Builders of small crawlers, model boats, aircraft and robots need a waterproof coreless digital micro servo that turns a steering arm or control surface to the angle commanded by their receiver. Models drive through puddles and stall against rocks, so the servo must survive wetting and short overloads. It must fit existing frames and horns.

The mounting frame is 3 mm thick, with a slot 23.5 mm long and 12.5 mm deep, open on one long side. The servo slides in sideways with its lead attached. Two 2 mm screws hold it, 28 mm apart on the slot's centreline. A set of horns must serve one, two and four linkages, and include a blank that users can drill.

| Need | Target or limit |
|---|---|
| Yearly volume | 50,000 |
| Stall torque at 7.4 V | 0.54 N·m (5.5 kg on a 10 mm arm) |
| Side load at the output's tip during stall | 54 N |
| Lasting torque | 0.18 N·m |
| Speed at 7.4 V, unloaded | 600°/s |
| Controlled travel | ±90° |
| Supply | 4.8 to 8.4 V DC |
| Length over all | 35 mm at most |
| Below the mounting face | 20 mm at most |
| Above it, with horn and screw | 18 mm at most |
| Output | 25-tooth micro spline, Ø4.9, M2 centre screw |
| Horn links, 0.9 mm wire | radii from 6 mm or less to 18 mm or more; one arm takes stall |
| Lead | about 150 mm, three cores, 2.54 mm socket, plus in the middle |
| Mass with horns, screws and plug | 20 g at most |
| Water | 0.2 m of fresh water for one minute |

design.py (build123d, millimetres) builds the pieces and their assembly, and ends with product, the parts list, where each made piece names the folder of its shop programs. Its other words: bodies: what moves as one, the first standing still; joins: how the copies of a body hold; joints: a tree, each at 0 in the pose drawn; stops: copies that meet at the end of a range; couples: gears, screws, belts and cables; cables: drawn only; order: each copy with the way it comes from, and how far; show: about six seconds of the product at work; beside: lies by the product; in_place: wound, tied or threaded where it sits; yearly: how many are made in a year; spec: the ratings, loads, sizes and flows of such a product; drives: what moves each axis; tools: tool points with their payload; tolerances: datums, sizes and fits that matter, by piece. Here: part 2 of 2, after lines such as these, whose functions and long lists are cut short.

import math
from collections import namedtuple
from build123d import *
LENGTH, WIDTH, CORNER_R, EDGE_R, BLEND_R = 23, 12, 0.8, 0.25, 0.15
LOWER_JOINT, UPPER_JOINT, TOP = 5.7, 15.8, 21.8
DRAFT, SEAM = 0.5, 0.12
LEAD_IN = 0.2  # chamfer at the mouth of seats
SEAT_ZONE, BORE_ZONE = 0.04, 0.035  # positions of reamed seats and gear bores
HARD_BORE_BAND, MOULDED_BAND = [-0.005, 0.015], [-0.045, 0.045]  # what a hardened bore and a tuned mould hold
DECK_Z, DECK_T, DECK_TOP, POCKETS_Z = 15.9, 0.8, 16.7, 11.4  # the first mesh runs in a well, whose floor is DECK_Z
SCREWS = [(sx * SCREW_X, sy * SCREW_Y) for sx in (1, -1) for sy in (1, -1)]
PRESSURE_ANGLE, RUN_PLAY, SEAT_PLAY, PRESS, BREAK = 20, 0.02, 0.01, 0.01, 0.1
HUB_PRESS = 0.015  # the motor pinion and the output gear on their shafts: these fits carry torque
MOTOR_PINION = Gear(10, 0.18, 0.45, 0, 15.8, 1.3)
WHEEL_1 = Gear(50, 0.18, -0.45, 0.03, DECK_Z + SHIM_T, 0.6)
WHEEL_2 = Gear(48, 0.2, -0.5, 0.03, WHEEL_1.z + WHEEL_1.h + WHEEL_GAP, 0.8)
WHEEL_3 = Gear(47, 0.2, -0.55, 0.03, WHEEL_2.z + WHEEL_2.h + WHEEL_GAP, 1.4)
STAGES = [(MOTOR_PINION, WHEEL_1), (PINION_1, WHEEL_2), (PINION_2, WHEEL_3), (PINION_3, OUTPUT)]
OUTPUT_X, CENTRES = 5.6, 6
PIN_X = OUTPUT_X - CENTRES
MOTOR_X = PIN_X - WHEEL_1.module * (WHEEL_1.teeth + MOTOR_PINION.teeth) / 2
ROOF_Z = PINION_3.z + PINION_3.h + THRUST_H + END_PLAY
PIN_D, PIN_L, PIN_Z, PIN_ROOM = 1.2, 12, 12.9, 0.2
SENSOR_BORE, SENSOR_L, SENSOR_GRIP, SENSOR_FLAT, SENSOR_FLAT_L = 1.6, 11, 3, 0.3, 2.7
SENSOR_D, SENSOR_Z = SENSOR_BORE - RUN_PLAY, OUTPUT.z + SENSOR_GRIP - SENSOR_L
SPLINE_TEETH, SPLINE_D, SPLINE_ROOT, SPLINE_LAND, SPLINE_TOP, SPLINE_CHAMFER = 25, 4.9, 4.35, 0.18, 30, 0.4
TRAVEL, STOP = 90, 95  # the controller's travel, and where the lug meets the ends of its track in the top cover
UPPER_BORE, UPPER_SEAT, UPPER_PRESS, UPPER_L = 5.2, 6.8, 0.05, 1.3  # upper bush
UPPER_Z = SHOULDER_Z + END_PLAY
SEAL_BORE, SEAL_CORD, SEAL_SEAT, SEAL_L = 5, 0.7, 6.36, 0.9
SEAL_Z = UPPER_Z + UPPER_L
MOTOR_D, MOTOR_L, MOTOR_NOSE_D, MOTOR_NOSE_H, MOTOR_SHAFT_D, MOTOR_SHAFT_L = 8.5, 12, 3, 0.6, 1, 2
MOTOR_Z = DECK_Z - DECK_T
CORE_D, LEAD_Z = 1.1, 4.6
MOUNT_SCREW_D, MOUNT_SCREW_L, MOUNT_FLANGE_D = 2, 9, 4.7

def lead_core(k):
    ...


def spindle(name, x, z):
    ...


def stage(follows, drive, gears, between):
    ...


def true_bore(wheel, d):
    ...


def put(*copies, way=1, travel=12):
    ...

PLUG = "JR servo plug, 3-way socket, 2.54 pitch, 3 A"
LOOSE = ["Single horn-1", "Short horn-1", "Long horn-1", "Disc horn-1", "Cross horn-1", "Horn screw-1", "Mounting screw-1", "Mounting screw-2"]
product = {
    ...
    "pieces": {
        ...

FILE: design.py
        "Mounting screw": {"bought": "flanged pan head tapping screw 2 x 9, cross recess", "material": "steel, nickel plated", "finish": "nickel", "grams": 0.28,
                           "threads": [{"male": True, "d": MOUNT_SCREW_D, "pitch": -0.7, "from": [0, 0, 0], "to": [0, 0, -MOUNT_SCREW_L]}]},
        "Plug housing": {"bought": PLUG, "material": "PBT-GF30", "finish": "black plastic", "grams": 0.25},
        "Plug contact": {"bought": PLUG, "material": "brass C260", "finish": "gold", "grams": 0.05},
    },
    "bodies": {
        "case": ["Middle case-1"],
        "output": ["Output gear-1", "Sensor shaft-1", "Potentiometer rotor-1"],
        "third gear": ["Third gear-1"],
        "second gear": ["Second gear-1"],
        "first gear": ["First gear-1"],
        "rotor": ["Motor rotor-1", "Motor pinion-1"],
    },
    # The sealant beads also stick to the mouldings round them
    "joins": [
        ["Motor pinion-1", "Motor rotor-1", "press"],
        ["Sensor shaft-1", "Output gear-1", "press"],  # wetted with anaerobic retaining compound, since the socket is hardened after reaming
        ["Sensor shaft-1", "Potentiometer rotor-1", "press"],
        ["Upper bush-1", "Top cover-1", "press"],
        ["Gear pin-1", "Middle case-1", "press"],
        ["Middle case-1", "Lower bush-1", "overmould"],
        ["Lead potting-1", "Cable boot-1", "glue"],
        ["Motor can-1", "Middle case-1", "glue"],
        ["Potentiometer-1", "Middle case-1", "glue"],
        ["Insulating pad-1", "Motor can-1", "glue"],
        ["Control board-1", "Motor can-1", "solder"],
        ["Control board-1", "Potentiometer-1", "solder"],
        ["Side label-1", "Middle case-1", "glue"],
        ["Side label-1", "Bottom cover-1", "glue"],
        ["Top label-1", "Top cover-1", "glue"],
    ],
    "joints": [
        {**spindle("output", OUTPUT_X, UPPER_Z), "range": [-STOP, STOP]},  # the controller uses TRAVEL of it
        spindle("third gear", PIN_X, WHEEL_3.z),
        spindle("second gear", OUTPUT_X, WHEEL_2.z),  # it runs on the output's sensor shaft, about the same axis
        spindle("first gear", PIN_X, WHEEL_1.z),
        spindle("rotor", MOTOR_X, MOTOR_Z),
    ],
    "stops": [{"joint": "output", "at": at, "between": ["Output gear-1", "Top cover-1"]} for at in (-STOP, STOP)],
    "couples": [
        stage("third gear", "output", STAGES[3], ["Third gear-1", "Output gear-1"]),
        stage("second gear", "third gear", STAGES[2], ["Second gear-1", "Third gear-1"]),
        stage("first gear", "second gear", STAGES[1], ["First gear-1", "Second gear-1"]),
        stage("rotor", "first gear", STAGES[0], ["Motor pinion-1", "First gear-1"]),
    ],
    # Stall: 4.3 mN m x 239 x 0.55 = 0.56 N m with worn grease. Lasting: a third, at 0.4 to 0.5 A. Speed: 24,500 rpm / 239 = 60 degrees in 0.10 s
    "drives": [{"joint": "output", "by": ["Motor can-1", "Motor rotor-1"], "rated": 0.18, "peak": 0.54, "speed": 600, "brake": False}],
    "tools": [{"on": "Output gear-1", "at": [OUTPUT_X, 0, SPLINE_TOP], "payload_kg": 5.5}],
    # Rails: VBAT, 4.8 to 8.4 V from the receiver by the red and brown cores, 1.8 A at most (plug and cores 3 A, bridge 3 A);
    #        +3V3 from regulator U2 on the board, 10 mA, for the controller and the potentiometer.
    # Motor: H-bridge Q1 to Q4, by the motor's two pins soldered into the board; the two low sides together damp it. The controller reads
    #        its current at shunt R8, limits it to 1.6 A, and cuts it back to the lasting torque's after one second of stall.
    # Potentiometer: +3V3, wiper and ground by its three pins soldered into the board, to the controller's converter.
    # Command: the yellow core, through a series resistor to the controller. There is no brake, fan or stop button.
    "cables": [{"d": CORE_D, "finish": colour + " plastic", "through": lead_core(k)} for k, colour in ((-1, "#5a3328"), (0, "#d8262c"), (1, "#f2b01e"))],
    "order": [
        put("Lower bush-1"),
        put("Middle case-1"),  # moulded round it
        put("Gear pin-1"),
        put("Thrust shim-1"),
        put("First gear-1"),
        put("Second gear-1"),
        put("Third gear-1"),
        {"group": "output", "steps": [put("Output gear-1"), put("Sensor shaft-1", way=-1)]},
        put("@output", travel=16),
        # The upper bead is laid in the cover, away from the gears
        {"group": "top", "steps": [put("Top cover-1"), put("Shaft seal-1", way=-1), put("Upper bush-1", way=-1), {"put": ["Sealant bead-1"], "in_place": "poured"}]},
        put("@top", travel=16),
        # Turned over in a nest: a stepped pusher, which keeps the rotor at mid float, sets the potentiometer on the shaft; that centres it while its adhesive sets
        put("Potentiometer-1", "Potentiometer rotor-1", way=-1, travel=20),
        {"put": ["Sealant bead-2"], "in_place": "poured"},
        {"group": "lead", "steps": [put("Cable boot-1"), {"put": ["Lead potting-1"], "in_place": "poured"}]},
        {"group": "drive", "steps": [put("Motor can-1", "Motor rotor-1"), put("Motor pinion-1"), put("Insulating pad-1", way=-1), put("Control board-1", way=-1)]},
        put("@lead", way=-1),
        put("@drive", way=-1, travel=20),
        put("Bottom cover-1", way=-1),
        put(*[f"Case screw-{k + 1}" for k in range(len(SCREWS))], way=-1, travel=20),
        {"put": ["Side label-1"], "from": [0, -1, 0], "travel": 5},
        put("Top label-1"),
        put("Plug housing-1", "Plug contact-1", "Plug contact-2", "Plug contact-3"),
        put(*LOOSE),
    ],
    # The seats that set the gears' centre distances are reamed, and each gear is reamed in a nest that holds its teeth
    "tolerances": {
        "Top cover": {"datums": [[0, WIDTH / 2 - SEAM, UPPER_JOINT], [OUTPUT_X, UPPER_SEAT / 2, SEAL_Z - 0.5]],
                      "features": [{"at": [OUTPUT_X, 0, SEAL_Z - 0.5], "d": UPPER_SEAT, "size": "H7"},
                                   {"at": [OUTPUT_X, 0, SEAL_Z + SEAL_L / 2], "d": SEAL_SEAT, "size": MOULDED_BAND},
                                   {"at": [PIN_X, 0, ROOF_Z + 1], "d": PIN_D + SEAT_PLAY, "size": "H7", "position": SEAT_ZONE}]},
        "Middle case": {"datums": [[0, WIDTH / 2 - 2 * SEAM, UPPER_JOINT], [PIN_X, (PIN_D - PRESS) / 2, MOTOR_Z]],
                        "features": [{"at": [PIN_X, 0, MOTOR_Z], "d": PIN_D - PRESS, "size": "H7"},
                                     {"at": [MOTOR_X, 0, DECK_Z - LEAD_IN], "d": MOTOR_NOSE_D + SEAT_PLAY, "size": "H7", "position": SEAT_ZONE}]},
        "First gear": true_bore(WHEEL_1, PIN_D + RUN_PLAY),
        "Second gear": true_bore(WHEEL_2, SENSOR_BORE),
        "Third gear": true_bore(WHEEL_3, PIN_D + RUN_PLAY),
        "Motor pinion": {"features": [{"at": [0, 0, MOTOR_PINION.h / 2], "d": MOTOR_SHAFT_D - HUB_PRESS, "size": "H6"}]},
        "Output gear": {"features": [{"at": [0, 0, SENSOR_GRIP / 2], "d": SENSOR_D - HUB_PRESS, "size": "H7"}]},
    },
    "beside": LOOSE,
    "show": [
        {"move": {"output": TRAVEL}, "seconds": 1.2},
        {"move": {"output": -TRAVEL}, "seconds": 2},
        {"move": {"output": TRAVEL / 2}, "seconds": 1.3},
        {"move": {"output": -TRAVEL / 2}, "seconds": 0.9},
        {"move": {"output": 0}, "seconds": 0.6},
    ],
    "spec": {"grams": 15.8, "volts": 7.4,
             "loads": [{"joint": "output", "newton_metres": 0.54}, {"on": "Output gear-1", "newtons": 54, "way": [0, 1, 0], "at": [OUTPUT_X, 0, SPLINE_TOP]}]},
}
